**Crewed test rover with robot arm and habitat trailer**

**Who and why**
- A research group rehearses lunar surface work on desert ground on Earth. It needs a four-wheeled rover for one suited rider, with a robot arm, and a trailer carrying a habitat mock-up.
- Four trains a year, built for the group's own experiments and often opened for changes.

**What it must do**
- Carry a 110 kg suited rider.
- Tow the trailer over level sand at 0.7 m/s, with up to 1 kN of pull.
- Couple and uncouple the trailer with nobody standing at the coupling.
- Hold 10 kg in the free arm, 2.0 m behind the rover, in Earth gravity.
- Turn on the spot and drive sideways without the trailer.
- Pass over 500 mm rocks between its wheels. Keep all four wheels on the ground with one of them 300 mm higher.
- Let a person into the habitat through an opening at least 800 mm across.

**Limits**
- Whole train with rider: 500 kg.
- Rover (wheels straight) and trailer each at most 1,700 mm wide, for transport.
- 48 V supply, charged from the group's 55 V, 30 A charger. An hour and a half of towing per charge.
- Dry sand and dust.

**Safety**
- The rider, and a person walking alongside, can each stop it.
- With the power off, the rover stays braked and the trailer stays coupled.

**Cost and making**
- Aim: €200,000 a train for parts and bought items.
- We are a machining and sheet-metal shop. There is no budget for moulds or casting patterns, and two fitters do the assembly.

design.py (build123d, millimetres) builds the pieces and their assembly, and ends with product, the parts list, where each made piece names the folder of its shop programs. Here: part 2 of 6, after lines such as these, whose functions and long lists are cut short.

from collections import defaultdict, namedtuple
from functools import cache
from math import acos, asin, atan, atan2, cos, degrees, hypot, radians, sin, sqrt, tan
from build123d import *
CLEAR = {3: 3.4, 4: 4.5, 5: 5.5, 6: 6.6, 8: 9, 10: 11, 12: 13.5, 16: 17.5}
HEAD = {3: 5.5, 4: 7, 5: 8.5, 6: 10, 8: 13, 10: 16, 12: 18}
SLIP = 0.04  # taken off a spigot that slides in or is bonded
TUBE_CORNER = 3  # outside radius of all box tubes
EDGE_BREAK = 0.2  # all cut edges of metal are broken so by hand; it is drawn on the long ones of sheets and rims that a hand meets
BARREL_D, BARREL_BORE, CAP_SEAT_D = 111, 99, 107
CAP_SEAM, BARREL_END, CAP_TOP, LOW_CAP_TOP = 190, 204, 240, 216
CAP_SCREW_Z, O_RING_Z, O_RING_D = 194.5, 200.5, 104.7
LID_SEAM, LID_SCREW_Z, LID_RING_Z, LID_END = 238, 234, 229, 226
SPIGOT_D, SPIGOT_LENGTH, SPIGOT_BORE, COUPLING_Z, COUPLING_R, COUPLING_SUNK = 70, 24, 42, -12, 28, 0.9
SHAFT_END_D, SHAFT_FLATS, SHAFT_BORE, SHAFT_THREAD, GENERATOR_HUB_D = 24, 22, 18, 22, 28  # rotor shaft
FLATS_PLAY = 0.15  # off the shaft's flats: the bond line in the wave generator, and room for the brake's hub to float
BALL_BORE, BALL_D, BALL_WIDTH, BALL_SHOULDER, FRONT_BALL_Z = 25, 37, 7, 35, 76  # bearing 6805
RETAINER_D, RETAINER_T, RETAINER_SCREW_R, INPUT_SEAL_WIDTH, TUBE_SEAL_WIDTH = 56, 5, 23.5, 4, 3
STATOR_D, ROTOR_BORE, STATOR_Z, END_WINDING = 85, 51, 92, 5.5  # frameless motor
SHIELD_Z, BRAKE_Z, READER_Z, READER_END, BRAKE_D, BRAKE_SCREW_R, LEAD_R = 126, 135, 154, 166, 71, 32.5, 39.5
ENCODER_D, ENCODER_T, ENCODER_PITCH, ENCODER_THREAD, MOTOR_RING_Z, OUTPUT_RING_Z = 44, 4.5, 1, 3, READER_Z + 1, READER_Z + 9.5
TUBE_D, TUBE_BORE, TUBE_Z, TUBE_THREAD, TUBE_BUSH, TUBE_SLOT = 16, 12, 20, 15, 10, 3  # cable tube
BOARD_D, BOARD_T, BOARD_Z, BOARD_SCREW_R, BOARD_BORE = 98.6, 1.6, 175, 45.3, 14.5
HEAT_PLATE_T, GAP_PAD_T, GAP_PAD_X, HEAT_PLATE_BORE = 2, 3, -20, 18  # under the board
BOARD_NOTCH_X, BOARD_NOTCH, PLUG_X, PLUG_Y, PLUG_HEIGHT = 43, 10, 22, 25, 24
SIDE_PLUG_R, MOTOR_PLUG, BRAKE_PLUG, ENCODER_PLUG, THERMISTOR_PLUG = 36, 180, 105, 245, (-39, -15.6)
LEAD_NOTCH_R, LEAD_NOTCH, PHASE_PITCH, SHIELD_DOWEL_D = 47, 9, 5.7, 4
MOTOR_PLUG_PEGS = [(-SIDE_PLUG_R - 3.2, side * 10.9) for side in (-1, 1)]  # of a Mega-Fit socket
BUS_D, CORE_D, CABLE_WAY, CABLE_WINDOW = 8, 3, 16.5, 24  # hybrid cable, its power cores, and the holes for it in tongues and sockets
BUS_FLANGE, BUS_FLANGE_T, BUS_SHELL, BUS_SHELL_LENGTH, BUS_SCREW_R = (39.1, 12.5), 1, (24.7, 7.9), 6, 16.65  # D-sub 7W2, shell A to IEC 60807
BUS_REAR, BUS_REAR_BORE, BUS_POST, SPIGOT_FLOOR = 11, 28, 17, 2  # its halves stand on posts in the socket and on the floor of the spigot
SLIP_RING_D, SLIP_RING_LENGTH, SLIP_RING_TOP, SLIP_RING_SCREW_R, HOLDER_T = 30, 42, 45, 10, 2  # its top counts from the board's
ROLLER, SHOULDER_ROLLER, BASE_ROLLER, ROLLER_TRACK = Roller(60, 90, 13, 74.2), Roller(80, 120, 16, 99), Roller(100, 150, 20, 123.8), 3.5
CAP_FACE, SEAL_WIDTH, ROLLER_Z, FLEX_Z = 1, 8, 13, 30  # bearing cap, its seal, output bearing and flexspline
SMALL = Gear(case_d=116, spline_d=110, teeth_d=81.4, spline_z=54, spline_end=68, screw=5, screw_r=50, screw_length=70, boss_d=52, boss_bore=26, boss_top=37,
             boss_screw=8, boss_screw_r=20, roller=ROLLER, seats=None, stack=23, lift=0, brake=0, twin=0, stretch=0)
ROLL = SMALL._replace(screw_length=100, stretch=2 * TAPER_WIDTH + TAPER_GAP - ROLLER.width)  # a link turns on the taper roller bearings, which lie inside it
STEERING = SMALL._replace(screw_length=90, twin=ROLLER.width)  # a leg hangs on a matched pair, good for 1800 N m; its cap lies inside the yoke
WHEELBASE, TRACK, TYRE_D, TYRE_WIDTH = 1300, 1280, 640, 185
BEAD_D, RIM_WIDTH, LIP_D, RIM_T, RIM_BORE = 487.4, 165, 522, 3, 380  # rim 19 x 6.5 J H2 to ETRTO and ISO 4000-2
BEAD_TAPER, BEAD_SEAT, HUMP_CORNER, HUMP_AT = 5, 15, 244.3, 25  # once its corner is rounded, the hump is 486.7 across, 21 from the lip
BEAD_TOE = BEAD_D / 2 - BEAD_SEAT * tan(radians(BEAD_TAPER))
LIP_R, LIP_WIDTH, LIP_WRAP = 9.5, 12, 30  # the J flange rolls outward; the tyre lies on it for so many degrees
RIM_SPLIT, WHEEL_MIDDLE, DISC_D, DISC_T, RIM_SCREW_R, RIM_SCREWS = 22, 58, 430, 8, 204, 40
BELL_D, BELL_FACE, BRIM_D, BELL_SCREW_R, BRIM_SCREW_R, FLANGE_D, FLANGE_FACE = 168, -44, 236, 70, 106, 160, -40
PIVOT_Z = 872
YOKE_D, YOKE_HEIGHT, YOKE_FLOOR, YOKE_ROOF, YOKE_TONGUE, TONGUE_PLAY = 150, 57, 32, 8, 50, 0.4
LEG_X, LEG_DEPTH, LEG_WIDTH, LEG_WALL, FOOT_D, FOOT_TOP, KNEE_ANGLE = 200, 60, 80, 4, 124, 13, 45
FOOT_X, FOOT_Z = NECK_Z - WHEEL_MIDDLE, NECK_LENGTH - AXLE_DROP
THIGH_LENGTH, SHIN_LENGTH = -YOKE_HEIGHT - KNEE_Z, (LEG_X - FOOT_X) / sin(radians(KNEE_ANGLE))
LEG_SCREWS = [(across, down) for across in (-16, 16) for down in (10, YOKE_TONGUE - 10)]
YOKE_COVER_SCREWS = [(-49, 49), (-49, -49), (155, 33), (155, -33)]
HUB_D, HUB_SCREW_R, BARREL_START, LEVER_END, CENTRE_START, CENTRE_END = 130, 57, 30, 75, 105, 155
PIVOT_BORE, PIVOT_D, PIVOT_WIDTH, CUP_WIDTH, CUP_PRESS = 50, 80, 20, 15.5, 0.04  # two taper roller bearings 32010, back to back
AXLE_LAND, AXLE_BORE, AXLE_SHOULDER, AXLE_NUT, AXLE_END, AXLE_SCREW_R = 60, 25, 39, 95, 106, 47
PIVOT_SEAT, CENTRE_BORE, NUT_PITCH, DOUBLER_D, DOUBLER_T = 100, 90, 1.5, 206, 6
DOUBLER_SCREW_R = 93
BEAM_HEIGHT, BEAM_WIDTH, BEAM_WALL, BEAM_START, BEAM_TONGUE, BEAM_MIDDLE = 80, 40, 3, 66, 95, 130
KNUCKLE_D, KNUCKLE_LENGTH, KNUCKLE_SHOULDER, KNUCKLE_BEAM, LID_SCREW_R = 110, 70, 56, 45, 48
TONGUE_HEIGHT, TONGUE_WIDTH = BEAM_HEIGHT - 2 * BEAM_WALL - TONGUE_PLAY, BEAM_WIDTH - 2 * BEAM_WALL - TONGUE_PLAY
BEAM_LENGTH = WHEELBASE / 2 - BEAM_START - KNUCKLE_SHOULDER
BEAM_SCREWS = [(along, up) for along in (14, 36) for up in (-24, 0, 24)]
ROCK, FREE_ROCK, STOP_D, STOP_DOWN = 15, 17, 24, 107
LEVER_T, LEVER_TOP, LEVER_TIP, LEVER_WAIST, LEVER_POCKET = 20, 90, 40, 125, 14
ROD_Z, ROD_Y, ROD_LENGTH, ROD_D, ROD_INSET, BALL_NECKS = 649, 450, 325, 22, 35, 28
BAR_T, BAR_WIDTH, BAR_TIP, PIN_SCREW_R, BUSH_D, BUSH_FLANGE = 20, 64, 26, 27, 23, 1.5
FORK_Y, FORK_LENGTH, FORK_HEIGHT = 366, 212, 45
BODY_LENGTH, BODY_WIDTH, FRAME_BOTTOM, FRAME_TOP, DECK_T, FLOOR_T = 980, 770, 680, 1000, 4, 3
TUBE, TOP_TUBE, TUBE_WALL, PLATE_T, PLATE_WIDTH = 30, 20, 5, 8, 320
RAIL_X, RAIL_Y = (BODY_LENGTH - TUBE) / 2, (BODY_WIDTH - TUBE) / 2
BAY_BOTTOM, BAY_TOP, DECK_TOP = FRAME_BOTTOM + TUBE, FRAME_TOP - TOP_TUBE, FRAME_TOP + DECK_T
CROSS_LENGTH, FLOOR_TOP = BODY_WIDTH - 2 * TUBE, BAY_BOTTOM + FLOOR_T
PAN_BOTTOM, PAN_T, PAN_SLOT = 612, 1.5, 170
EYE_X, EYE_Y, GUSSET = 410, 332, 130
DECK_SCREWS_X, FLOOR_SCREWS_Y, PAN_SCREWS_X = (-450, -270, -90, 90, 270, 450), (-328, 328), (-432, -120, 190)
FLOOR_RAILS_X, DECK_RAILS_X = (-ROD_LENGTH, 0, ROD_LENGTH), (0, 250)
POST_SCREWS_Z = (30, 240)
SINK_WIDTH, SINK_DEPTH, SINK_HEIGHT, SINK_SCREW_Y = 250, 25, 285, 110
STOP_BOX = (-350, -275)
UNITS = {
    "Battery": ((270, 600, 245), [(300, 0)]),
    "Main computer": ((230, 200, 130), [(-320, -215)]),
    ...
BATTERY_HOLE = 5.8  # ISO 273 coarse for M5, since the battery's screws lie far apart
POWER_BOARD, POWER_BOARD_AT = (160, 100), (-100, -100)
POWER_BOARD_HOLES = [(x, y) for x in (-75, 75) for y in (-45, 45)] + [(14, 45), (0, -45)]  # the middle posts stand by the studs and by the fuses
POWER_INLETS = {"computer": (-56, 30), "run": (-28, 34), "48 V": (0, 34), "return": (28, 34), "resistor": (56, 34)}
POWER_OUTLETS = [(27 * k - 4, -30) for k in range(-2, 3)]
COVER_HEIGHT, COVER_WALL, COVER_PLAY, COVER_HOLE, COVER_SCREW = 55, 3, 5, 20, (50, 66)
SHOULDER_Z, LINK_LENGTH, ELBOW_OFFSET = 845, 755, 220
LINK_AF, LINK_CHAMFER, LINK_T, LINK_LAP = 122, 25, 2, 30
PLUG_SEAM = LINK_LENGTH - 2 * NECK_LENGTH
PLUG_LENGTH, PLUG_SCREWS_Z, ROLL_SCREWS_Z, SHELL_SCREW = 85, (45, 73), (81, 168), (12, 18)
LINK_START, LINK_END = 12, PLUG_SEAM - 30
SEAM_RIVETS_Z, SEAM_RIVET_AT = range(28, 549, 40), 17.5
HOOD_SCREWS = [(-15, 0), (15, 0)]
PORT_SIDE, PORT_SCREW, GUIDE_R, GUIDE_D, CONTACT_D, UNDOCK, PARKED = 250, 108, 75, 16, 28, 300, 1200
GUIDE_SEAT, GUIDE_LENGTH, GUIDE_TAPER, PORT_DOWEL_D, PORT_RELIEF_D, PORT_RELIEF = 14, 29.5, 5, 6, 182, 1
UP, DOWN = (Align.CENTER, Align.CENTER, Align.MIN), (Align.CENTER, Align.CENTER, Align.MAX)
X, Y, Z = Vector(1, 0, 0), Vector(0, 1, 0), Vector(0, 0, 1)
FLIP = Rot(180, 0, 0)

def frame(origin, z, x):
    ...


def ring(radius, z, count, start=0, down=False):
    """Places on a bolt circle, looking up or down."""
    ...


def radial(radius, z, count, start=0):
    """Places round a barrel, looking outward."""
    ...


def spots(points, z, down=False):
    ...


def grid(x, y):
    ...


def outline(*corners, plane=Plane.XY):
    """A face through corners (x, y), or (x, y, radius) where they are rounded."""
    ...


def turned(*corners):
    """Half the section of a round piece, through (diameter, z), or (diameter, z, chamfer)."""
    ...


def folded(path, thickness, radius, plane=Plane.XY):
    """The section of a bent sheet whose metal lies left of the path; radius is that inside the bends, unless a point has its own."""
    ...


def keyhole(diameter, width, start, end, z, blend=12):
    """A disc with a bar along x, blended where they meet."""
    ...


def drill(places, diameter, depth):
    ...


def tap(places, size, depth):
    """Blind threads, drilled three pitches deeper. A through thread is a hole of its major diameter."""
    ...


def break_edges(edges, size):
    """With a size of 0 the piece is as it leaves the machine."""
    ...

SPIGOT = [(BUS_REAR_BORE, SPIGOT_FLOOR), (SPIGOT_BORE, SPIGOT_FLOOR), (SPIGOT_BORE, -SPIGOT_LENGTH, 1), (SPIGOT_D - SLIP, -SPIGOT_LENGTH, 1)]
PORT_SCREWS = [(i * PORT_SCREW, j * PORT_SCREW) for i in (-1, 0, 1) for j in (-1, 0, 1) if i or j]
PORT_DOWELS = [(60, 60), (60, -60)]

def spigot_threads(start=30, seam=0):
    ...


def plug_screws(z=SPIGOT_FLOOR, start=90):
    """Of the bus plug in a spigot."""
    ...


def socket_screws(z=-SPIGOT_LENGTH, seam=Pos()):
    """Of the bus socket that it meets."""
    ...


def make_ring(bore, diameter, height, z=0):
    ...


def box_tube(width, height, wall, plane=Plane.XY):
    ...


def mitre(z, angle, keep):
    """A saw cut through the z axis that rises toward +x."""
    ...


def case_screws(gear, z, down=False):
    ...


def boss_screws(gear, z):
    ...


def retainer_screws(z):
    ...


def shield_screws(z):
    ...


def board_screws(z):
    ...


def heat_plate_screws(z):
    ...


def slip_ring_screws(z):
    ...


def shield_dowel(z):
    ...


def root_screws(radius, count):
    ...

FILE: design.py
def make_lip_seal(shaft, diameter, width):
    """Its back lies on z = 0, and its lip looks up, toward the grease."""
    wall = (diameter - shaft) / 5
    with BuildPart() as part:
        revolve(turned((shaft + wall / 3, 0), (diameter, 0), (diameter, width), (diameter - wall, width), (diameter - wall, width / 4), (shaft + 1.5 * wall, width / 4),
                       (shaft + 1.5 * wall, 0.9 * width), (shaft - SLIP, 0.9 * width), (shaft - SLIP, 0.6 * width)), Axis.Z)
    return part.part


def make_shaft_seal():
    return make_lip_seal(ROLLER.bore + 10, ROLLER.bore + 25, SEAL_WIDTH)


def make_bearing_retainer():
    """Clamps the rotor's locating bearing, and holds the seal between gear and motor"""
    front, rim = FRONT_BALL_Z - RETAINER_T, RETAINER_D - SLIP
    with BuildPart() as part:
        revolve(turned((BALL_SHOULDER, front, 0.3), (rim, front, 0.3), (rim, FRONT_BALL_Z, 0.3), (BALL_SHOULDER, FRONT_BALL_Z)), Axis.Z)
        drill(retainer_screws(front), CLEAR[3], RETAINER_T)
    return part.part


def make_circular_spline(gear=SMALL):
    with BuildPart() as part:
        revolve(turned((gear.teeth_d, gear.spline_z), (gear.spline_d, gear.spline_z, 1), (gear.spline_d, gear.spline_end, 1), (gear.teeth_d, gear.spline_end)), Axis.Z)
        drill(case_screws(gear, gear.spline_end), CLEAR[gear.screw], gear.spline_end - gear.spline_z)
    return part.part


def make_flexspline(gear=SMALL):
    teeth, cup, inside = gear.teeth_d - 0.6, gear.teeth_d - 1.6, gear.teeth_d - 3.6
    with BuildPart() as part:
        revolve(turned((gear.boss_bore, FLEX_Z), (gear.boss_d, FLEX_Z), (gear.boss_d, FLEX_Z + 0.5), (cup, FLEX_Z + 0.5, 3), (cup, gear.spline_z - 1),
                       (teeth, gear.spline_z), (teeth, gear.spline_end), (inside, gear.spline_end), (inside, FLEX_Z + 1.5, 2.5), (gear.boss_d, FLEX_Z + 1.5),
                       (gear.boss_d, gear.boss_top), (gear.boss_bore, gear.boss_top)), Axis.Z)
        drill(boss_screws(gear, gear.boss_top), CLEAR[gear.boss_screw], gear.boss_top - FLEX_Z)
    return part.part


def flatted_bore():
    """Fits the two flats at either end of the rotor shaft."""
    with BuildSketch() as sketch:
        Circle(SHAFT_END_D / 2)
        Rectangle(SHAFT_FLATS, SHAFT_END_D + 2, mode=Mode.INTERSECT)
    extrude(sketch.sketch, CAP_TOP, mode=Mode.SUBTRACT)


def make_wave_generator(gear=SMALL):
    """Its hub runs in the input seal and butts on the front bearing; its bore holds the cable tube's seal."""
    race, end, hub_end = gear.teeth_d - 4.1, gear.spline_end, FRONT_BALL_Z + gear.lift
    with BuildPart() as part:
        revolve(turned((0, gear.spline_z), (race, gear.spline_z), (race, end), (race - 6, end), (race - 6, end - 4), (race - 15, end - 4),
                       (race - 15, end), (GENERATOR_HUB_D, end), (GENERATOR_HUB_D, hub_end, 0.5), (0, hub_end)), Axis.Z)
        flatted_bore()
        drill([Pos(0, 0, gear.spline_z) * FLIP], SHAFT_END_D, TUBE_SEAL_WIDTH)
    return part.part


def make_rotor_shaft(gear=SMALL):
    end, seat, shoulder = SHAFT_END_D - SLIP, ROTOR_BORE - SLIP, FRONT_BALL_Z + BALL_WIDTH
    start, seat_end, ring_z = gear.spline_z - gear.lift + TUBE_SEAL_WIDTH + 0.5, STATOR_Z + gear.stack + 2, MOTOR_RING_Z + gear.brake
    with BuildPart() as part:
        revolve(turned((SHAFT_BORE - 0.5, start), (end, start, 0.5), (end, FRONT_BALL_Z), (BALL_BORE, FRONT_BALL_Z + 0.5), (BALL_BORE, shoulder),
                       (28.5, shoulder), (28.5, STATOR_Z - 4), (55, STATOR_Z - 4), (55, STATOR_Z - 2), (seat, STATOR_Z - 2), (seat, seat_end, 0.5),
                       (28.5, seat_end), (28.5, SHIELD_Z), (BALL_BORE, SHIELD_Z), (BALL_BORE, BRAKE_Z - 1), (end, BRAKE_Z), (end, ring_z),
                       (SHAFT_THREAD, ring_z), (SHAFT_THREAD, ring_z + ENCODER_T, 0.5), (SHAFT_BORE, ring_z + ENCODER_T, 0.3),
                       (SHAFT_BORE, ring_z + ENCODER_T - TUBE_BUSH), (SHAFT_BORE - 0.5, ring_z + ENCODER_T - TUBE_BUSH)), Axis.Z)
        for low, high in ((start, FRONT_BALL_Z), (BRAKE_Z + 1, ring_z)):
            with Locations(*ring((SHAFT_FLATS - FLATS_PLAY) / 2 + 5, low, 2)):
                Box(10, 20, high - low, align=UP, mode=Mode.SUBTRACT)
    return part.part


def make_stator(gear=SMALL):
    end = STATOR_Z + gear.stack
    with BuildPart() as part:
        revolve(turned((63, STATOR_Z), (65.6, STATOR_Z), (65.6, STATOR_Z - END_WINDING, 1.6), (80.6, STATOR_Z - END_WINDING, 1.6), (80.6, STATOR_Z),
                       (STATOR_D, STATOR_Z, 0.5), (STATOR_D, end), (80.6, end), (80.6, end + END_WINDING, 1.6), (65.6, end + END_WINDING, 1.6), (65.6, end),
                       (63, end)), Axis.Z)
    return part.part


def make_magnet_ring(gear=SMALL):
    return make_race(ROTOR_BORE, 61.8, gear.stack + 4, STATOR_Z - 2)


def make_race(bore, diameter, height, z=0):
    """A ring with broken edges: of a bearing, or of magnets."""
    with BuildPart() as part:
        revolve(turned((bore, z, 0.3), (diameter, z, 0.3), (diameter, z + height, 0.3), (bore, z + height, 0.3)), Axis.Z)
    return part.part


def make_ball_ring(seat, track):
    """Either ring of a rotor bearing. The row of balls is one ridge on the inner ring"""
    middle = BALL_WIDTH / 2
    with BuildPart() as part:
        revolve(turned((seat, 0, 0.3), (seat, BALL_WIDTH, 0.3), (track, BALL_WIDTH), (track, middle + 1.8), (track + 3.6, middle), (track, middle - 1.8), (track, 0)), Axis.Z)
    return part.part


def make_end_shield():
    seat_end = SHIELD_Z + BALL_WIDTH + 0.3  # the rear bearing floats
    with BuildPart() as part:
        revolve(turned((BALL_D, SHIELD_Z, 0.5), (BARREL_BORE - SLIP, SHIELD_Z, 0.6), (BARREL_BORE - SLIP, BRAKE_Z, 0.3), (BALL_SHOULDER, BRAKE_Z), (BALL_SHOULDER, seat_end),
                       (BALL_D, seat_end)), Axis.Z)
        drill(shield_screws(BRAKE_Z), CLEAR[3], 9)
        drill(shield_dowel(BRAKE_Z), SHIELD_DOWEL_D + 0.1, 9)
        drill(ring(BRAKE_SCREW_R, BRAKE_Z, 3, 90) + heat_plate_screws(BRAKE_Z), 3, 9)
        drill(ring(LEAD_R, BRAKE_Z, 1, 180), 9, 9)  # motor leads
    return part.part


def make_brake_body(gear=SMALL):
    top, plate = READER_Z + gear.brake, BRAKE_Z + 7 + gear.brake
    with BuildPart() as part:
        revolve(turned((32, BRAKE_Z), (BRAKE_D, BRAKE_Z), (BRAKE_D, top), (32, top), (32, plate), (56, plate), (56, BRAKE_Z + 3), (32, BRAKE_Z + 3)), Axis.Z)
        drill(ring(BRAKE_SCREW_R, top, 3, 90), CLEAR[3], top - BRAKE_Z)
    return part.part


def make_brake_disc(gear=SMALL):
    face, top = BRAKE_Z + 6.9 + gear.brake, MOTOR_RING_Z + gear.brake
    with BuildPart() as part:
        revolve(turned((0, BRAKE_Z + 1), (30, BRAKE_Z + 1), (30, BRAKE_Z + 3.1), (54, BRAKE_Z + 3.1), (54, face), (30, face), (30, top), (0, top)), Axis.Z)
        flatted_bore()
    return part.part


def make_encoder_ring(bore):
    """A pin spanner screws it against a shoulder, which sets its gap to the reader."""
    with BuildPart() as part:
        add(make_ring(bore, ENCODER_D, ENCODER_T))
        drill(ring(15, ENCODER_T, 2), 2.5, 3)
    return part.part


def make_encoder_reader():
    with BuildPart() as part:
        revolve(turned((56, READER_Z), (BRAKE_D, READER_Z), (BRAKE_D, READER_END), (56, READER_END), (56, READER_Z + 8.5), (18, READER_Z + 8.5),
                       (18, READER_Z + 6.5), (56, READER_Z + 6.5)), Axis.Z)
        drill(ring(BRAKE_SCREW_R, READER_END, 3, 90), CLEAR[3], 12)
    return part.part


def board_outline(bore):
    """The leads come up through open notches in the rim."""
    with BuildSketch() as sketch:
        Circle(BOARD_D / 2)
        Circle(bore / 2, mode=Mode.SUBTRACT)
        with Locations((BOARD_NOTCH_X + 10, 0)):
            SlotCenterToCenter(20, BOARD_NOTCH, mode=Mode.SUBTRACT)
        with Locations(*[ring(LEAD_NOTCH_R + 3, 0, 1, turn)[0] for turn in (MOTOR_PLUG, BRAKE_PLUG, ENCODER_PLUG)]):
            RectangleRounded(10, LEAD_NOTCH, 1.5, mode=Mode.SUBTRACT)
    return sketch.sketch


def make_driver_board():
    """All sockets are on top."""
    with BuildPart() as part:
        extrude(board_outline(BOARD_BORE), BOARD_T)
        drill(board_screws(BOARD_T), 3.2, BOARD_T)
        drill(spots(MOTOR_PLUG_PEGS, BOARD_T), 3, BOARD_T)
    return part.part


def make_heat_plate():
    """Carries the driver board, and leads its 6 W from the gap pad to the housing, in which its rim is bedded in heat paste: 2 K a watt in all"""
    top = HEAT_PLATE_T + GAP_PAD_T
    with BuildPart() as part:
        extrude(board_outline(HEAT_PLATE_BORE), HEAT_PLATE_T)
        with Locations(*board_screws(0)):
            Cylinder(3.5, top, align=UP)
        drill(board_screws(top), 3, top)
        drill(heat_plate_screws(HEAT_PLATE_T), CLEAR[3], HEAT_PLATE_T)
    return part.part


def make_gap_pad():
    """Lies under the vias of the three half bridges, as squeezed"""
    with BuildPart() as part:
        Box(20, 44, GAP_PAD_T, align=UP)
    return part.part


def bus_shell(grown, z):
    """The D that keys plug and socket."""
    length, width = (size / 2 + grown for size in BUS_SHELL)
    short = length - 2 * width * tan(radians(10))
    return outline((width, -length, 2.5), (width, length, 2.5), (-width, short, 2.5), (-width, -short, 2.5), plane=Plane.XY.offset(z))


def make_bus_connector(plug):
    """z = 0 is the back of the flange. The cores are threaded with their contacts on, which then clip in from behind; the contacts are left out"""
    with BuildPart() as part:
        with BuildSketch():
            RectangleRounded(*BUS_FLANGE, 1.5, rotation=90)
        extrude(amount=BUS_FLANGE_T)
        for length, width, depth in ((27, 10.5, 4.5), (20, 8, BUS_REAR)):
            with BuildSketch():
                SlotOverall(length, width, rotation=90)
            extrude(amount=-depth)
        extrude(bus_shell(0.7 * plug, BUS_FLANGE_T), BUS_SHELL_LENGTH)
        if plug:
            extrude(bus_shell(0.2, BUS_FLANGE_T), BUS_SHELL_LENGTH, mode=Mode.SUBTRACT)
        else:
            chamfer(part.edges().group_by(Axis.Z)[-1], 0.8)
        drill(socket_screws(BUS_FLANGE_T), CLEAR[3], BUS_FLANGE_T)
    return part.part


def make_slip_ring_case():
    """z counts from the board's top. Its leads are potted in at both ends"""
    with BuildPart() as part:
        bottom = SLIP_RING_TOP - SLIP_RING_LENGTH
        revolve(turned((0, SLIP_RING_TOP), (SLIP_RING_D, SLIP_RING_TOP, 0.5), (SLIP_RING_D, bottom, 0.5), (TUBE_BORE - 0.3, bottom), (TUBE_BORE - 0.3, SLIP_RING_TOP - 8),
                       (0, SLIP_RING_TOP - 8)), Axis.Z)
        drill(slip_ring_screws(SLIP_RING_TOP), 3, 6)
    return part.part


TUBE_END = OUTPUT_RING_Z + ENCODER_T - BOARD_Z - BOARD_T
SLIP_RING_TIP = TUBE_END - 8


def make_slip_ring_rotor():
    """Its shaft lies loosely in the cable tube, and its key in the tube's slot"""
    shaft = TUBE_BORE - 0.4
    with BuildPart() as part:
        revolve(turned((0, SLIP_RING_TIP), (shaft, SLIP_RING_TIP, 1), (shaft, SLIP_RING_TOP - 8.1), (0, SLIP_RING_TOP - 8.1)), Axis.Z)
        with Locations((0, 0, TUBE_END)):
            Box(TUBE_BORE + 1.5, TUBE_SLOT - 0.1, 2 * TUBE_SLOT - 1)
    return part.part


def make_slip_ring_holder():
    """Stands on three posts over the board, between its plugs"""
    with BuildPart() as part:
        with BuildSketch():
            Circle(SLIP_RING_D / 2)
            for place in board_screws(0):
                SlotCenterPoint(place.position / 2, place.position, 7.6)
        extrude(amount=HOLDER_T)
        drill(board_screws(HOLDER_T) + slip_ring_screws(HOLDER_T), CLEAR[3], HOLDER_T)
    return part.part


def make_o_ring(bore=O_RING_D, cord=1.5):
    with BuildPart() as part:
        Torus((bore + cord) / 2, cord / 2)
    return part.part


def make_end_cap(top=CAP_TOP, roof=3):
    with BuildPart() as part:
        revolve(turned((CAP_SEAT_D, CAP_SEAM, 0.6), (BARREL_D, CAP_SEAM, 0.6), (BARREL_D, top, 2), (0, top), (0, top - roof), (CAP_SEAT_D, top - roof)), Axis.Z)
        drill(radial(BARREL_D / 2, CAP_SCREW_Z, 6), CLEAR[3], 3)
    return part.part


def lid_screws(diameter):
    return radial(diameter / 2, LID_SCREW_Z, 8, 22.5)


def make_open_cap():
    """The tall cap of steering and arm joints, round the slip ring; a lid closes it."""
    with BuildPart() as part:
        revolve(turned((CAP_SEAT_D, CAP_SEAM, 0.6), (BARREL_D, CAP_SEAM, 0.6), (BARREL_D, LID_SEAM, 0.3), (CAP_SEAT_D, LID_SEAM, 0.6)), Axis.Z)
        drill(radial(BARREL_D / 2, CAP_SCREW_Z, 6) + lid_screws(BARREL_D), CLEAR[3], 3)
    return part.part


def make_cap_lid():
    seat = CAP_SEAT_D - 0.1
    with BuildPart() as part:
        revolve(turned((0, CAP_TOP), (BARREL_D, CAP_TOP, 1), (BARREL_D, LID_SEAM), (seat, LID_SEAM), (seat, LID_RING_Z + 1), (O_RING_D, LID_RING_Z + 1),
                       (O_RING_D, LID_RING_Z - 1), (seat, LID_RING_Z - 1), (seat, LID_END, 0.8), (BARREL_BORE, LID_END), (BARREL_BORE, CAP_TOP - 2.5),
                       (0, CAP_TOP - 2.5)), Axis.Z)
        drill(lid_screws(CAP_SEAT_D), 3, 5)
    return part.part


def make_roll_cap():
    """It has a way for the cable into the link"""
    with BuildPart() as part:
        add(make_end_cap())
        drill([Pos(PLUG_X, -PLUG_Y, CAP_TOP)], 12, 3)
    return part.part


def make_elbow_cap():
    """Its thick roof has blind threads for the hood"""
    with BuildPart() as part:
        add(make_end_cap(roof=12))
        tap(spots(HOOD_SCREWS, CAP_TOP), 4, 7.5)
    return part.part


# ---------------------------------------------------------------- Leg and wheel

def make_yoke():
    """Hangs on the steering output and reaches inboard over the tyre; hollow from below for the cable. Its tongue is bedded in epoxy in the thigh, and screwed."""
    end, inside = LEG_X + LEG_DEPTH / 2, LEG_WIDTH - 2 * LEG_WALL - 20
    with BuildPart() as part:
        extrude(keyhole(YOKE_D, LEG_WIDTH, 0, end, -YOKE_HEIGHT), YOKE_HEIGHT)
        fillet(part.edges().filter_by(Axis.Y).group_by(Axis.Z)[-1], 12)
        with BuildSketch(Plane.XY.offset(-YOKE_HEIGHT)):
            with Locations((LEG_X, 0)):
                RectangleRounded(LEG_DEPTH - 2 * LEG_WALL - TONGUE_PLAY, LEG_WIDTH - 2 * LEG_WALL - TONGUE_PLAY, 2)
        extrude(amount=-YOKE_TONGUE)
        extrude(keyhole(YOKE_D - 24, inside, 0, LEG_X, -YOKE_FLOOR), -100, mode=Mode.SUBTRACT)
        with BuildSketch(Plane.XY.offset(-YOKE_ROOF)):
            with Locations((139, 0)):
                RectangleRounded(142, inside, 11)
        extrude(amount=-100, mode=Mode.SUBTRACT)
        drill([Pos()], SPIGOT_D, SPIGOT_LENGTH)
        drill([Pos()], STEERING.case_d + 1, STEERING.twin)
        with Locations((0, 0, -STEERING.twin)):
            Cone(SPIGOT_D / 2 - 1, SPIGOT_D / 2 + 0.5, 1.5, align=DOWN, mode=Mode.SUBTRACT)
        drill([Pos()], CABLE_WINDOW, YOKE_FLOOR)
        drill(socket_screws(), 3, YOKE_FLOOR - SPIGOT_LENGTH)
        drill(ring(COUPLING_R, 0, 6), CLEAR[8], YOKE_FLOOR)
        tap(spots(YOKE_COVER_SCREWS, -YOKE_HEIGHT, down=True), 4, 10)
        tap([THIGH * place for place in thigh_screws()], 6, LEG_WALL + 15)
    return part.part


THIGH = Pos(LEG_X, 0, -YOKE_HEIGHT) * FLIP
SHIN = Pos(FOOT_X, 0, FOOT_Z + FOOT_TOP) * Rot(0, KNEE_ANGLE, 0)


def thigh_screws():
    return [frame((across, side * LEG_WIDTH / 2, down), Y * side, X) for side in (1, -1) for across, down in LEG_SCREWS]


def make_yoke_cover():
    with BuildPart() as part:
        extrude(keyhole(YOKE_D, LEG_WIDTH, 0, LEG_X - LEG_DEPTH / 2 - 0.5, 0), 2)
        drill(spots(YOKE_COVER_SCREWS, 2), CLEAR[4], 2)
    return part.part


def make_thigh():
    with BuildPart() as part:
        extrude(box_tube(LEG_DEPTH, LEG_WIDTH, LEG_WALL), THIGH_LENGTH + LEG_DEPTH)
        mitre(THIGH_LENGTH, KNEE_ANGLE / 2, Keep.BOTTOM)
        drill(thigh_screws(), CLEAR[6], LEG_WALL)
    return part.part


def make_shin():
    with BuildPart() as part:
        extrude(box_tube(LEG_DEPTH, LEG_WIDTH, LEG_WALL, Plane.XY.offset(-LEG_DEPTH)), SHIN_LENGTH + 2 * LEG_DEPTH)
        mitre(0, KNEE_ANGLE, Keep.TOP)
        mitre(SHIN_LENGTH, KNEE_ANGLE / 2, Keep.BOTTOM)
    return part.part


def make_leg_foot():
    with BuildPart() as part:
        revolve(turned(*SPIGOT, (SPIGOT_D - SLIP, 1), (FOOT_D, 1, 1), (FOOT_D, FOOT_TOP, 1), (BUS_REAR_BORE, FOOT_TOP, 0.5)), Axis.Z)
        spigot_threads()
        tap(plug_screws(), 3, 6)
    return part.part


FLANGE_SCREWS = ring(COUPLING_R, FLANGE_FACE + 8.5, 6, down=True)


def make_wheel_flange():
    """Its collar covers the hub's radial holes, so that no sand gets past the shaft seal."""
    rim = FLANGE_FACE + 12
    with BuildPart() as part:
        revolve(turned((0, FLANGE_FACE), (FLANGE_D - SLIP, FLANGE_FACE, 1), (FLANGE_D - SLIP, rim, 0.5), (84, rim), (84, 0, 0.5),
                       (SPIGOT_D, 0, 0.5), (SPIGOT_D, -SPIGOT_LENGTH), (0, -SPIGOT_LENGTH)), Axis.Z)
        drill(FLANGE_SCREWS, CLEAR[8], 8)
        drill([place * FLIP for place in FLANGE_SCREWS], HEAD[8] + 1, 9)
        drill(ring(BELL_SCREW_R, FLANGE_FACE, 8, 22.5, down=True), 6, 12)
    return part.part


def make_wheel_bell():
    brim = RIM_SPLIT + RIM_T
    with BuildPart() as part:
        revolve(turned((0, BELL_FACE), (BELL_D, BELL_FACE, 2), (BELL_D, brim - 6), (BRIM_D, brim - 6, 1), (BRIM_D, brim), (BELL_D, brim),
                       (BELL_D, brim + 4, 0.5), (FLANGE_D, brim + 4, 1), (FLANGE_D, FLANGE_FACE), (0, FLANGE_FACE)), Axis.Z)
        drill(ring(BELL_SCREW_R, FLANGE_FACE, 8, 22.5), CLEAR[6], 4)
        drill(ring(BRIM_SCREW_R, brim, 10), CLEAR[6], 6)
    return part.part


def make_wheel_disc():
    with BuildPart() as part:
        Cylinder(DISC_D / 2, DISC_T, align=UP)
        Hole(BELL_D / 2 + 0.2)
        drill(ring(BRIM_SCREW_R, DISC_T, 10) + ring(RIM_SCREW_R, DISC_T, RIM_SCREWS), 6, DISC_T)
    return part.part


def rim_section(depth, well):
    """Half of a split rim: bolting flange on z = 0, well, hump, tapered bead seat and J flange."""
    return folded([(RIM_BORE / 2, 0), (224, 0), (226, well), (HUMP_CORNER, depth - HUMP_AT), (BEAD_TOE, depth - BEAD_SEAT), (BEAD_D / 2, depth),
                   (LIP_D / 2, depth, LIP_R - RIM_T), (LIP_D / 2, depth + LIP_WIDTH)], RIM_T, 4, Plane.XZ)


OUTER_RIM = (RIM_WIDTH / 2 - WHEEL_MIDDLE + RIM_SPLIT, 14)
INNER_RIM = (RIM_WIDTH / 2 + WHEEL_MIDDLE - RIM_SPLIT, 70)

VALVE = frame((225, 0, INNER_RIM[1] / 2), (INNER_RIM[1], 0, -2), Y)  # on the tyre's side of the inner well


def make_rim_half(depth, well, valve=False, edge_break=EDGE_BREAK):
    with BuildPart() as part:
        revolve(rim_section(depth, well).rotate(Axis.Z, 180), Axis.Z)
        lip, bore = part.edges().group_by(Axis.Z)[-1], [edge for edge in part.edges() if edge.is_closed and edge.radius < RIM_BORE / 2 + 1]
        break_edges([*lip, *bore], edge_break)
        drill(ring(RIM_SCREW_R, RIM_T, RIM_SCREWS), CLEAR[6], RIM_T)
        if valve:
            drill([VALVE * Pos(0, 0, 1)], 11.3, 2 * RIM_T)
    return part.part


def make_tyre_valve():
    with BuildPart() as part:
        revolve(turned((3, 4), (15, 4, 1), (15, 0), (11.3, 0), (11.3, -RIM_T - 0.1), (12.7, -RIM_T - 0.1), (7.7, -20), (7.7, -29), (3, -29)), Axis.Z)
    return part.part


def make_tyre():
    tread, bead, seat, side = TYRE_D / 2, BEAD_D / 2, RIM_WIDTH / 2, TYRE_WIDTH / 2
    leaves = LIP_D / 2 - LIP_R * (1 - tan(radians(LIP_WRAP / 2)))
    half = [(tread - 12, side - 9, 14), (bead + 30, side - 9), (BEAD_TOE, seat - BEAD_SEAT), (bead, seat, 8), (leaves, seat, LIP_R),
            (leaves + (side - seat) / tan(radians(LIP_WRAP)), side, 40), (tread, side, 24)]
    with BuildPart() as part:
        revolve(outline(*half, *[(r, -z, *blend) for r, z, *blend in half[::-1]], plane=Plane.XZ), Axis.Z)
        for z in (-48, -16, 16, 48):
            add(make_ring(TYRE_D - 12, TYRE_D + 2, 7, z - 3.5), mode=Mode.SUBTRACT)
        with Locations(*ring(tread, 68, 48), *ring(tread, -68, 48, 3.75)):
            Box(10, 4, 42, rotation=(15, 0, 0), mode=Mode.SUBTRACT)
    return part.part


# ---------------------------------------------------------------- Rockers and averaging linkage

def make_stub_axle():
    """Its end is threaded M50 x 1.5 for the KM10 nut that preloads the bearings."""
    with BuildPart() as part:
        revolve(turned((70, 0, 1), (120, 0, 1), (120, BARREL_START - 2, 1), (AXLE_LAND, BARREL_START - 2), (AXLE_LAND, AXLE_SHOULDER, 1), (PIVOT_BORE, AXLE_SHOULDER),
                       (PIVOT_BORE, AXLE_NUT - 2), (PIVOT_BORE - 2.4, AXLE_NUT - 2), (PIVOT_BORE - 2.4, AXLE_NUT + 2), (PIVOT_BORE, AXLE_NUT + 2, 1),
                       (PIVOT_BORE, AXLE_END, 1.2), (AXLE_BORE, AXLE_END, 1), (AXLE_BORE, 10, 1), (70, 10)), Axis.Z)
        for diameter, z, radius in ((PIVOT_BORE, AXLE_SHOULDER, 1), (AXLE_LAND, BARREL_START - 2, 2)):
            fillet(part.edges().filter_by(GeomType.CIRCLE).sort_by_distance((diameter / 2, 0, z))[0], radius)
        tap(ring(AXLE_SCREW_R, 0, 6, down=True), 8, 15)
    return part.part


def make_pivot_barrel():
    inner, outer, seat = AXLE_SHOULDER + PIVOT_WIDTH, AXLE_NUT - PIVOT_WIDTH, PIVOT_D - CUP_PRESS
    with BuildPart() as part:
        revolve(turned((seat, BARREL_START, 1), (PIVOT_SEAT - SLIP, BARREL_START, 1), (PIVOT_SEAT - SLIP, LEVER_END), (HUB_D, LEVER_END, 1), (HUB_D, CENTRE_START, 1),
                       (CENTRE_BORE - SLIP, CENTRE_START), (CENTRE_BORE - SLIP, CENTRE_START + 3, 0.5), (seat, CENTRE_START + 3, 1), (seat, outer), (72, outer),
                       (72, inner), (seat, inner)), Axis.Z)
        drill(ring(HUB_SCREW_R, CENTRE_START, 8, 22.5), CLEAR[6], CENTRE_START - LEVER_END)
    return part.part


def pivot_track(z, gap=0):
    """The raceway of a taper roller bearing whose cone has its back on z = 0."""
    return 68 + 0.56 * (PIVOT_WIDTH - z) - gap, z


def make_pivot_cup():
    front = PIVOT_WIDTH - CUP_WIDTH
    with BuildPart() as part:
        revolve(turned(pivot_track(front), (PIVOT_D, front, 0.3), (PIVOT_D, PIVOT_WIDTH, 1), pivot_track(PIVOT_WIDTH)), Axis.Z)
    return part.part


def make_pivot_cone():
    """The row of rollers is one ridge on this ring"""
    with BuildPart() as part:
        revolve(turned((PIVOT_BORE, 0, 1), (65, 0), (65, 4), pivot_track(4, 0.1), pivot_track(18.5, 0.1), (57, 18.5), (57, PIVOT_WIDTH),
                       (PIVOT_BORE, PIVOT_WIDTH, 0.3)), Axis.Z)
    return part.part


def make_pivot_nut():
    with BuildPart() as part:
        revolve(turned((PIVOT_BORE, 0), (61, 0), (70, 2.5), (70, AXLE_END - AXLE_NUT), (PIVOT_BORE, AXLE_END - AXLE_NUT)), Axis.Z)
        with PolarLocations(35, 4):
            Box(5, 6, 24, mode=Mode.SUBTRACT)
    return part.part


LEVER_LENGTH = PIVOT_Z - ROD_Z - BALL_NECKS / 2
LEVER_MIDDLE = LEVER_END - LEVER_T / 2
STOP_X = (LEVER_TOP + STOP_D) / 2 / cos(radians(FREE_ROCK)) + STOP_DOWN * tan(radians(FREE_ROCK))


def make_rocker_lever():
    """Its arm hangs down, along x."""
    top, tip = LEVER_TOP / 2, LEVER_TIP / 2
    face = Plane.XY.offset(LEVER_END)
    with BuildPart() as part:
        with Locations((0, 0, LEVER_END)):
            Cylinder(HUB_D / 2, LEVER_END - BARREL_START, align=DOWN)
        extrude(keyhole(HUB_D, LEVER_TOP, 0, LEVER_WAIST, LEVER_END), -LEVER_T)
        extrude(outline((LEVER_WAIST, -top), (LEVER_LENGTH, -tip, 5), (LEVER_LENGTH, tip, 5), (LEVER_WAIST, top), plane=face), -LEVER_T)
        Hole(PIVOT_SEAT / 2)
        for side in (1, -1):  # lightening pockets
            extrude(outline((75, 4 * side, 7), (121, 4 * side, 7), (121, 37 * side, 7), (75, 37 * side, 7), plane=face), -LEVER_POCKET, mode=Mode.SUBTRACT)
            extrude(outline((129, 4 * side, 7), (172, 4 * side, 7), (172, 23 * side, 7), (129, 36 * side, 7), plane=face), -LEVER_POCKET, mode=Mode.SUBTRACT)
        tap(ring(HUB_SCREW_R, LEVER_END, 8, 22.5), 6, 18)
        tap([frame((LEVER_LENGTH, 0, LEVER_MIDDLE), X, Y)], 12, 20)
    return part.part


def beam_tongue(shoulder):
    """The tongue that is bedded in epoxy in a beam, and screwed: 3 MPa in the bond at the wheel's peak torque. It lies along x of that place, its threads on the +z side."""
    with Locations(shoulder * Pos(BEAM_TONGUE / 2, 0, 0)):
        Box(BEAM_TONGUE, TONGUE_HEIGHT, TONGUE_WIDTH)
    drill([shoulder * frame((BEAM_TONGUE, 0, 0), X, Y)], CABLE_WAY, BEAM_TONGUE + 30)
    tap([shoulder * Pos(along, up, BEAM_WIDTH / 2) for along, up in BEAM_SCREWS if up], 6, 14)
    drill([shoulder * Pos(along, up, BEAM_WIDTH / 2) for along, up in BEAM_SCREWS if not up], 6, BEAM_WIDTH / 2)


def make_rocker_centre():
    with BuildPart() as part:
        extrude(keyhole(HUB_D, BEAM_HEIGHT, -BEAM_START, BEAM_START, CENTRE_START), CENTRE_END - CENTRE_START)
        for turn in (0, 180):
            beam_tongue(Rot(0, 0, turn) * Pos(BEAM_START, 0, BEAM_MIDDLE))
        drill([Pos(0, 0, CENTRE_END)], CENTRE_BORE, CENTRE_END - CENTRE_START)
        drill(ring(HUB_SCREW_R, CENTRE_END, 8, 22.5), CLEAR[6], CENTRE_END - CENTRE_START)
    return part.part


def make_pivot_cap():
    with BuildPart() as part:
        Cylinder(HUB_D / 2, 4, align=UP)
        drill(ring(HUB_SCREW_R, 4, 8, 22.5), CLEAR[6], 4)
    return part.part


def beam_screws():
    return spots([(x, up) for along, up in BEAM_SCREWS for x in (along, BEAM_LENGTH - along)], BEAM_WIDTH / 2)


def make_rocker_beam():
    with BuildPart() as part:
        extrude(box_tube(BEAM_HEIGHT, BEAM_WIDTH, BEAM_WALL, Plane.YZ), BEAM_LENGTH)
        drill(beam_screws(), CLEAR[6], BEAM_WALL)
    return part.part


def make_rocker_knuckle():
    with BuildPart() as part:
        extrude(keyhole(KNUCKLE_D, BEAM_HEIGHT, 0, KNUCKLE_SHOULDER, 1), KNUCKLE_LENGTH - 1)
        revolve(turned(*SPIGOT[2:], (SPIGOT_D - SLIP, 1), (SPIGOT_BORE, 1)), Axis.Z)
        beam_tongue(Pos(KNUCKLE_SHOULDER, 0, KNUCKLE_BEAM) * FLIP)
        drill([Pos(0, 0, KNUCKLE_LENGTH)], 84, KNUCKLE_LENGTH - 12)
        drill([Pos(0, 0, KNUCKLE_LENGTH)], BUS_REAR_BORE, KNUCKLE_LENGTH)
        drill([Pos(0, 0, SPIGOT_FLOOR)], SPIGOT_BORE, SPIGOT_FLOOR)
        spigot_threads(0)
        tap(plug_screws(start=0), 3, 6)
        tap(ring(LID_SCREW_R, KNUCKLE_LENGTH, 4, 45), 4, 9)
    return part.part


def make_knuckle_lid():
    with BuildPart() as part:
        Cylinder(KNUCKLE_D / 2, 3, align=UP)
        drill(ring(LID_SCREW_R, 3, 4, 45), CLEAR[4], 3)
    return part.part


def make_stop_pin():
    """Catches the lever while its rod is off; in use the averaging bar meets its forks first."""
    with BuildPart() as part:
        revolve(turned((0, 0), (STOP_D, 0, 0.5), (STOP_D, LEVER_END + 2, 2), (0, LEVER_END + 2)), Axis.Z)
        tap([FLIP], 12, 25)
    return part.part


BAR_END = ROD_Y - BALL_NECKS / 2


def make_averaging_bar():
    half, tip = BAR_WIDTH / 2, BAR_TIP / 2
    with BuildPart() as part:
        extrude(outline((-BAR_END, -tip), (0, -half, 200), (BAR_END, -tip), (BAR_END, tip), (0, half, 200), (-BAR_END, tip)), BAR_T)
        Hole(BUSH_D / 2)
        tap(radial(BAR_END, BAR_T / 2, 2), 12, 20)
    return part.part


def make_stop_fork():
    """Hangs under each side rail, y down; the averaging bar meets its legs at the ends of the rockers' range."""
    swing, taper = asin((PIVOT_Z - ROD_Z) * sin(radians(ROCK)) / ROD_Y), atan((BAR_WIDTH - BAR_TIP) / 2 / BAR_END)
    gap = BAR_WIDTH / 2 * cos(swing) + (FORK_Y + BAR_WIDTH / 2 * sin(swing)) * tan(swing - taper) + 0.1
    leg = [(FORK_LENGTH / 2, 0), (FORK_LENGTH / 2, FORK_HEIGHT, 8), (gap, FORK_HEIGHT, 2), (gap, 10, 5)]
    with BuildPart() as part:
        extrude(outline(*leg, *[(-x, *rest) for x, *rest in leg[::-1]]), PLATE_T)
    return part.part


PIN_SHOULDER = FRAME_BOTTOM - PLATE_T - ROD_Z - BAR_T / 2 - BUSH_FLANGE
PIN_END = PIN_SHOULDER + BAR_T + 3.2


def make_bar_pin():
    """Hangs from the frame; z runs down"""
    with BuildPart() as part:
        revolve(turned((0, 0), (70, 0, 0.5), (70, 5, 0.5), (32, 5), (32, PIN_SHOULDER), (20 - SLIP, PIN_SHOULDER), (20 - SLIP, PIN_END, 0.8), (0, PIN_END)), Axis.Z)
        drill(ring(PIN_SCREW_R, 5, 4, 45), CLEAR[6], 5)
        tap([Pos(0, 0, PIN_END)], 8, 20)
    return part.part


def make_link_rod():
    length = ROD_LENGTH - 2 * ROD_INSET
    with BuildPart() as part:
        Cylinder(ROD_D / 2, length, align=UP)
        tap([FLIP, Pos(0, 0, length)], 12, 24)
    return part.part


def make_rod_end_eye():
    """The bore runs along y, the stud along -z."""
    with BuildPart() as part:
        Cylinder(19, 12, rotation=(90, 0, 0))
        Cylinder(5.9, 21, align=DOWN)
        with Locations((0, 0, -21)):
            Cylinder(6, 33, align=DOWN)
        Sphere(12.55, rotation=(90, 0, 0), mode=Mode.SUBTRACT)
    return part.part


def make_rod_end_ball():
    with BuildPart() as part:
        Sphere(12.5)
        Cylinder(7.5, BALL_NECKS)
        Hole(6.02)
    return part.part


# ---------------------------------------------------------------- Body

def make_frame_tube(length, height=TUBE, top=()):
    """Lies along x; top lists the places of its M5 threads."""
    with BuildPart() as part:
        extrude(box_tube(TUBE, height, TUBE_WALL, Plane.YZ), length / 2, both=True)
        if top:
            drill([Pos(x, 0, height / 2) for x in top], 5, TUBE_WALL)
    return part.part


def make_bottom_rail():
    return make_frame_tube(BODY_LENGTH, top=PAN_SCREWS_X)


def make_top_rail():
    return make_frame_tube(BODY_LENGTH, TOP_TUBE, top=DECK_SCREWS_X)


def make_bottom_cross_rail():
    return make_frame_tube(CROSS_LENGTH, top=FLOOR_SCREWS_Y)


def make_top_cross_rail():
    return make_frame_tube(CROSS_LENGTH, TOP_TUBE)


def make_corner_post():
    length = BAY_TOP - BAY_BOTTOM
    return make_frame_tube(length, top=[z - length / 2 for z in POST_SCREWS_Z])


def bay_plate(centre_z):
    """Fills the height between the rails; y points down from that height."""
    half = PLATE_WIDTH / 2
    return outline((-half, centre_z - BAY_TOP), (half, centre_z - BAY_TOP), (half, centre_z - BAY_BOTTOM), (-half, centre_z - BAY_BOTTOM))


def make_pivot_plate(edge_break=EDGE_BREAK):
    with BuildPart() as part:
        extrude(bay_plate(PIVOT_Z), PLATE_T)
        break_edges(part.edges().filter_by(Plane.XY), edge_break)
        Hole(25)
        drill(ring(AXLE_SCREW_R, PLATE_T, 6), CLEAR[8], PLATE_T)
        drill(ring(DOUBLER_SCREW_R, PLATE_T, 12), CLEAR[6], PLATE_T)
        drill(spots([(-STOP_X, STOP_DOWN), (STOP_X, STOP_DOWN)], PLATE_T), CLEAR[12], PLATE_T)
    return part.part


def make_pivot_doubler():
    """Behind each pivot plate, it spreads the stub axle's moment"""
    with BuildPart() as part:
        Cylinder(DOUBLER_D / 2, DOUBLER_T, align=UP)
        Hole(25)
        drill(ring(AXLE_SCREW_R, DOUBLER_T, 6), CLEAR[8], DOUBLER_T)
        drill(ring(DOUBLER_SCREW_R, DOUBLER_T, 12), 6, DOUBLER_T)
    return part.part


def make_rear_plate():
    with BuildPart() as part:
        extrude(bay_plate(SHOULDER_Z), PLATE_T)
        drill(spots([(GUIDE_R, 0)], PLATE_T), 36, PLATE_T)
        Hole(48)
        drill(spots([(-x, y) for x, y in PORT_DOWELS], PLATE_T), PORT_DOWEL_D + 0.1, PLATE_T)
        drill(spots(PORT_SCREWS, PLATE_T), 6, PLATE_T)
        drill(spots([(side * (RAIL_Y - 2 * SINK_SCREW_Y), SHOULDER_Z - BAY_BOTTOM - z) for side in (1, -1) for z in POST_SCREWS_Z], PLATE_T), 5, PLATE_T)
    return part.part


GUSSET_CORNER = (RAIL_X - TUBE / 2, RAIL_Y - TUBE / 2)


def make_gusset():
    """Carries a lifting eye"""
    with BuildPart() as part:
        extrude(outline((0, 0), (GUSSET, 0), (GUSSET, 15), (15, GUSSET), (0, GUSSET)), TOP_TUBE)
        drill([Pos(GUSSET_CORNER[0] - EYE_X, GUSSET_CORNER[1] - EYE_Y, TOP_TUBE)], 16, TOP_TUBE)
    return part.part


def make_keel():
    """Carries the averaging bar's pin, and shares its load among three cross rails"""
    side = [(40, 40, 5), (-40, 40, 10), (-80, 20, 10), (-2 * ROD_LENGTH - TUBE / 2, 20, 5)]
    with BuildPart() as part:
        extrude(outline(*side, *[(x, -y, r) for x, y, r in side[::-1]]), PLATE_T)
        drill(ring(PIN_SCREW_R, PLATE_T, 4, 45), 6, PLATE_T)
    return part.part


DECK_SCREWS = [(x, side * RAIL_Y) for x in DECK_SCREWS_X for side in (1, -1)]
FLOOR_SCREWS = [(x, y) for x in FLOOR_RAILS_X for y in FLOOR_SCREWS_Y]
STOP_BOX_SCREWS = [(-28, 28), (28, -28)]
POWER_BOARD_SCREWS = [(POWER_BOARD_AT[0] + x, POWER_BOARD_AT[1] + y) for x, y in POWER_BOARD_HOLES]
COVER_SCREWS = [(POWER_BOARD_AT[0] + x, POWER_BOARD_AT[1] + y) for x, y in grid(*COVER_SCREW)]
COVER_HOLES = [*POWER_INLETS.values(), *POWER_OUTLETS]


def make_deck(edge_break=EDGE_BREAK):
    with BuildPart() as part:
        with BuildSketch():
            RectangleRounded(BODY_LENGTH, BODY_WIDTH, 5)
        extrude(amount=DECK_T)
        break_edges(part.edges().filter_by(Plane.XY), edge_break)
        drill(spots(DECK_SCREWS + [(STOP_BOX[0] + x, STOP_BOX[1] + y) for x, y in STOP_BOX_SCREWS], DECK_T), CLEAR[5], DECK_T)
        drill(spots(grid(EYE_X, EYE_Y), DECK_T), CLEAR[16], DECK_T)
        drill(spots([STOP_BOX], DECK_T), 25, DECK_T)  # for the stop box's gland
    return part.part


def unit_feet(name):
    """The M5 threads in a unit's base: four in a large one, else two."""
    length, width, _ = UNITS[name][0]
    corners = grid(length / 2 - 10, width / 2 - 10)
    return corners if length > 200 else corners[::3]


UNIT_SCREWS = [(x + u, y + v) for name, (_, places) in UNITS.items() for x, y in places for u, v in unit_feet(name)]
BATTERY_SCREWS = [(x + u, y + v) for x, y in UNITS["Battery"][1] for u, v in unit_feet("Battery")]


def make_floor(edge_break=EDGE_BREAK):
    with BuildPart() as part:
        with BuildSketch():
            RectangleRounded(BODY_LENGTH - 20, CROSS_LENGTH - 6, 5)
        extrude(amount=FLOOR_T)
        break_edges(part.edges().filter_by(Plane.XY), edge_break)
        drill(spots(FLOOR_SCREWS + UNIT_SCREWS, FLOOR_T), CLEAR[5], FLOOR_T)
        drill(spots(BATTERY_SCREWS, FLOOR_T), BATTERY_HOLE, FLOOR_T)
        drill(spots(POWER_BOARD_SCREWS, FLOOR_T), 3, FLOOR_T)
        drill(spots(COVER_SCREWS, FLOOR_T), 3, FLOOR_T)
    return part.part


PAN_FLANGE = FRAME_BOTTOM - PAN_BOTTOM - PAN_T
PAN_SCREWS = spots([(x, side * RAIL_Y) for x in PAN_SCREWS_X for side in (1, -1)], PAN_FLANGE, down=True)


def make_belly_pan():
    """A folded tray, screwed on from below; it covers the screws of battery and units. The averaging bar comes out through its sides."""
    x, y, edge = RAIL_X - TUBE / 2, CROSS_LENGTH / 2, BODY_WIDTH / 2 - TUBE_CORNER
    with BuildPart() as part:
        extrude(folded([(-edge, PAN_FLANGE), (-y, PAN_FLANGE), (-y, 0), (y, 0), (y, PAN_FLANGE), (edge, PAN_FLANGE)], PAN_T, 2, Plane.YZ), x - 6, both=True)
        with BuildSketch(Plane.XZ):
            with Locations((ROD_LENGTH, 62)):
                RectangleRounded(PAN_SLOT, 100, 4)
            with Locations((ROD_LENGTH - FORK_LENGTH / 2 - 10, PAN_FLANGE - 5)):
                Rectangle(BODY_LENGTH, 20, align=Align.MIN)  # no flange beside the forks
        extrude(amount=BODY_WIDTH, both=True, mode=Mode.SUBTRACT)
        extrude(folded([(-x, PAN_FLANGE), (-x, 0), (x, 0), (x, PAN_FLANGE)], PAN_T, 2, Plane.XZ), y - 6, both=True)
        drill(PAN_SCREWS, CLEAR[5], PAN_T)
    return part.part


PANEL_SCREWS = [(side * RAIL_Y, z) for side in (1, -1) for z in POST_SCREWS_Z]
STEREO_Y, STEREO_Z, STEREO_SCREWS = 288, 60, [(-55, 0), (55, 0)]  # a camera on each side of the rider's legs
STEREO_PLACES = [(-STEREO_Y, STEREO_Z), (STEREO_Y, STEREO_Z)]
STEREO_FIXINGS = [(y + x, z) for y, z in STEREO_PLACES for x, _ in STEREO_SCREWS]


def make_front_panel(edge_break=EDGE_BREAK):
    with BuildPart() as part:
        with BuildSketch():
            RectangleRounded(BODY_WIDTH - 6, BAY_TOP - BAY_BOTTOM + 10, 4, align=(Align.CENTER, Align.MIN))
            with Locations(*STEREO_PLACES):
                SlotOverall(90, 22, mode=Mode.SUBTRACT)  # the stereo cameras' windows
        extrude(amount=2)
        break_edges(part.edges().filter_by(Plane.XY), edge_break)
        drill(spots(PANEL_SCREWS + STEREO_FIXINGS, 2), CLEAR[5], 2)
    return part.part


def make_stereo_camera():
    with BuildPart() as part:
        Box(130, 32, 30, align=DOWN)
        with Locations((-32, 0, 0), (32, 0, 0)):
            Cylinder(8, 2, align=UP)
        drill(spots(STEREO_SCREWS, 0), 5, 10)
    return part.part


def sink_screws():
    return [frame((side * SINK_SCREW_Y, 4, z - 5), Y, X) for side in (1, -1) for z in POST_SCREWS_Z]


def make_radiator():
    """A finned profile that closes the rear bay on each side of the port."""
    with BuildPart() as part:
        with BuildSketch():
            Rectangle(SINK_WIDTH, 4, align=(Align.CENTER, Align.MIN))
            with Locations(*[(x, 0) for x in (1 - SINK_WIDTH / 2, *range(-96, 97, 16), SINK_WIDTH / 2 - 1)]):
                Rectangle(2, SINK_DEPTH, align=(Align.CENTER, Align.MIN))
        extrude(amount=SINK_HEIGHT)
        drill(sink_screws(), CLEAR[5], 4)
    return part.part


def make_unit(name, aerial=0):
    with BuildPart() as part:
        Box(*UNITS[name][0], align=UP)
        fillet(part.edges().filter_by(Axis.Z), 4)
        drill(spots(unit_feet(name), 0, down=True), 5, 10)
        if aerial:
            with Locations((0, UNITS[name][0][1] / 2 - 12, UNITS[name][0][2])):
                Cone(6, 4, aerial, align=UP)  # it stands in the open left bay
    return part.part


def make_power_board():
    with BuildPart() as part:
        Box(*POWER_BOARD, BOARD_T, align=UP)
        with Locations(*POWER_BOARD_HOLES):
            Hole(1.6)
    return part.part


def make_power_cover():
    """Keeps sand, tools and fingers off the power board"""
    length, width = (size + 2 * COVER_PLAY for size in POWER_BOARD)
    with BuildPart() as part:
        with BuildSketch():
            RectangleRounded(length + 2 * COVER_WALL, width + 2 * COVER_WALL, 5 + COVER_WALL)
        extrude(amount=COVER_HEIGHT)
        with BuildSketch():
            with Locations((-COVER_SCREW[0], 0), (COVER_SCREW[0], 0)):
                SlotCenterToCenter(2 * COVER_SCREW[1], 14, rotation=90)
        extrude(amount=6)
        with BuildSketch():
            RectangleRounded(length, width, 5)
        extrude(amount=COVER_HEIGHT - COVER_WALL, mode=Mode.SUBTRACT)
        drill(spots(COVER_HOLES, COVER_HEIGHT), COVER_HOLE, COVER_WALL)
        drill(spots(grid(*COVER_SCREW), 6), CLEAR[3], 6)
    return part.part


def make_stop_box():
    with BuildPart() as part:
        Box(80, 80, 72, align=UP)
        fillet(part.edges().filter_by(Axis.Z), 6)
        drill([Pos(0, 0, 72)], 22, 16)
        drill([FLIP], 12, 10)
        drill(spots(STOP_BOX_SCREWS, 0, down=True), 5, 10)
    return part.part


def make_stop_button():
    with BuildPart() as part:
        revolve(turned((0, 60), (21.9, 60), (21.9, 84), (40, 86), (40, 96, 3), (0, 96)), Axis.Z)
    return part.part


# ---------------------------------------------------------------- Arm

def seam_rivets():
    """The rows along both laps of a link cover, which faces +x."""
    lean = SEAM_RIVET_AT / sqrt(2)
    return [frame((LINK_AF / 2 - lean, side * (LINK_AF / 2 - LINK_CHAMFER + lean), z), (1, side, 0), Z) for side in (1, -1) for z in SEAM_RIVETS_Z]


def link_screws():
    return [radial(LINK_AF / 2, z, 1)[0] for z in (ROLL.stretch + ROLL_SCREWS_Z[1], *[PLUG_SEAM - z for z in PLUG_SCREWS_Z])]


def fitted_screws():
    """Their shoulders carry the link's bending into the roll joint; the link still comes off."""
    return root_screws(LINK_AF / 2, 1) + radial(LINK_AF / 2, ROLL.stretch + ROLL_SCREWS_Z[0], 1)


def link_sheet(flat, lap):
    half, lean = LINK_AF / 2, lap / sqrt(2)
    return folded([(half - lean, -flat - lean), (half, -flat), (half, flat), (half - lean, flat + lean)], LINK_T, 3, Plane.XY.offset(LINK_START))
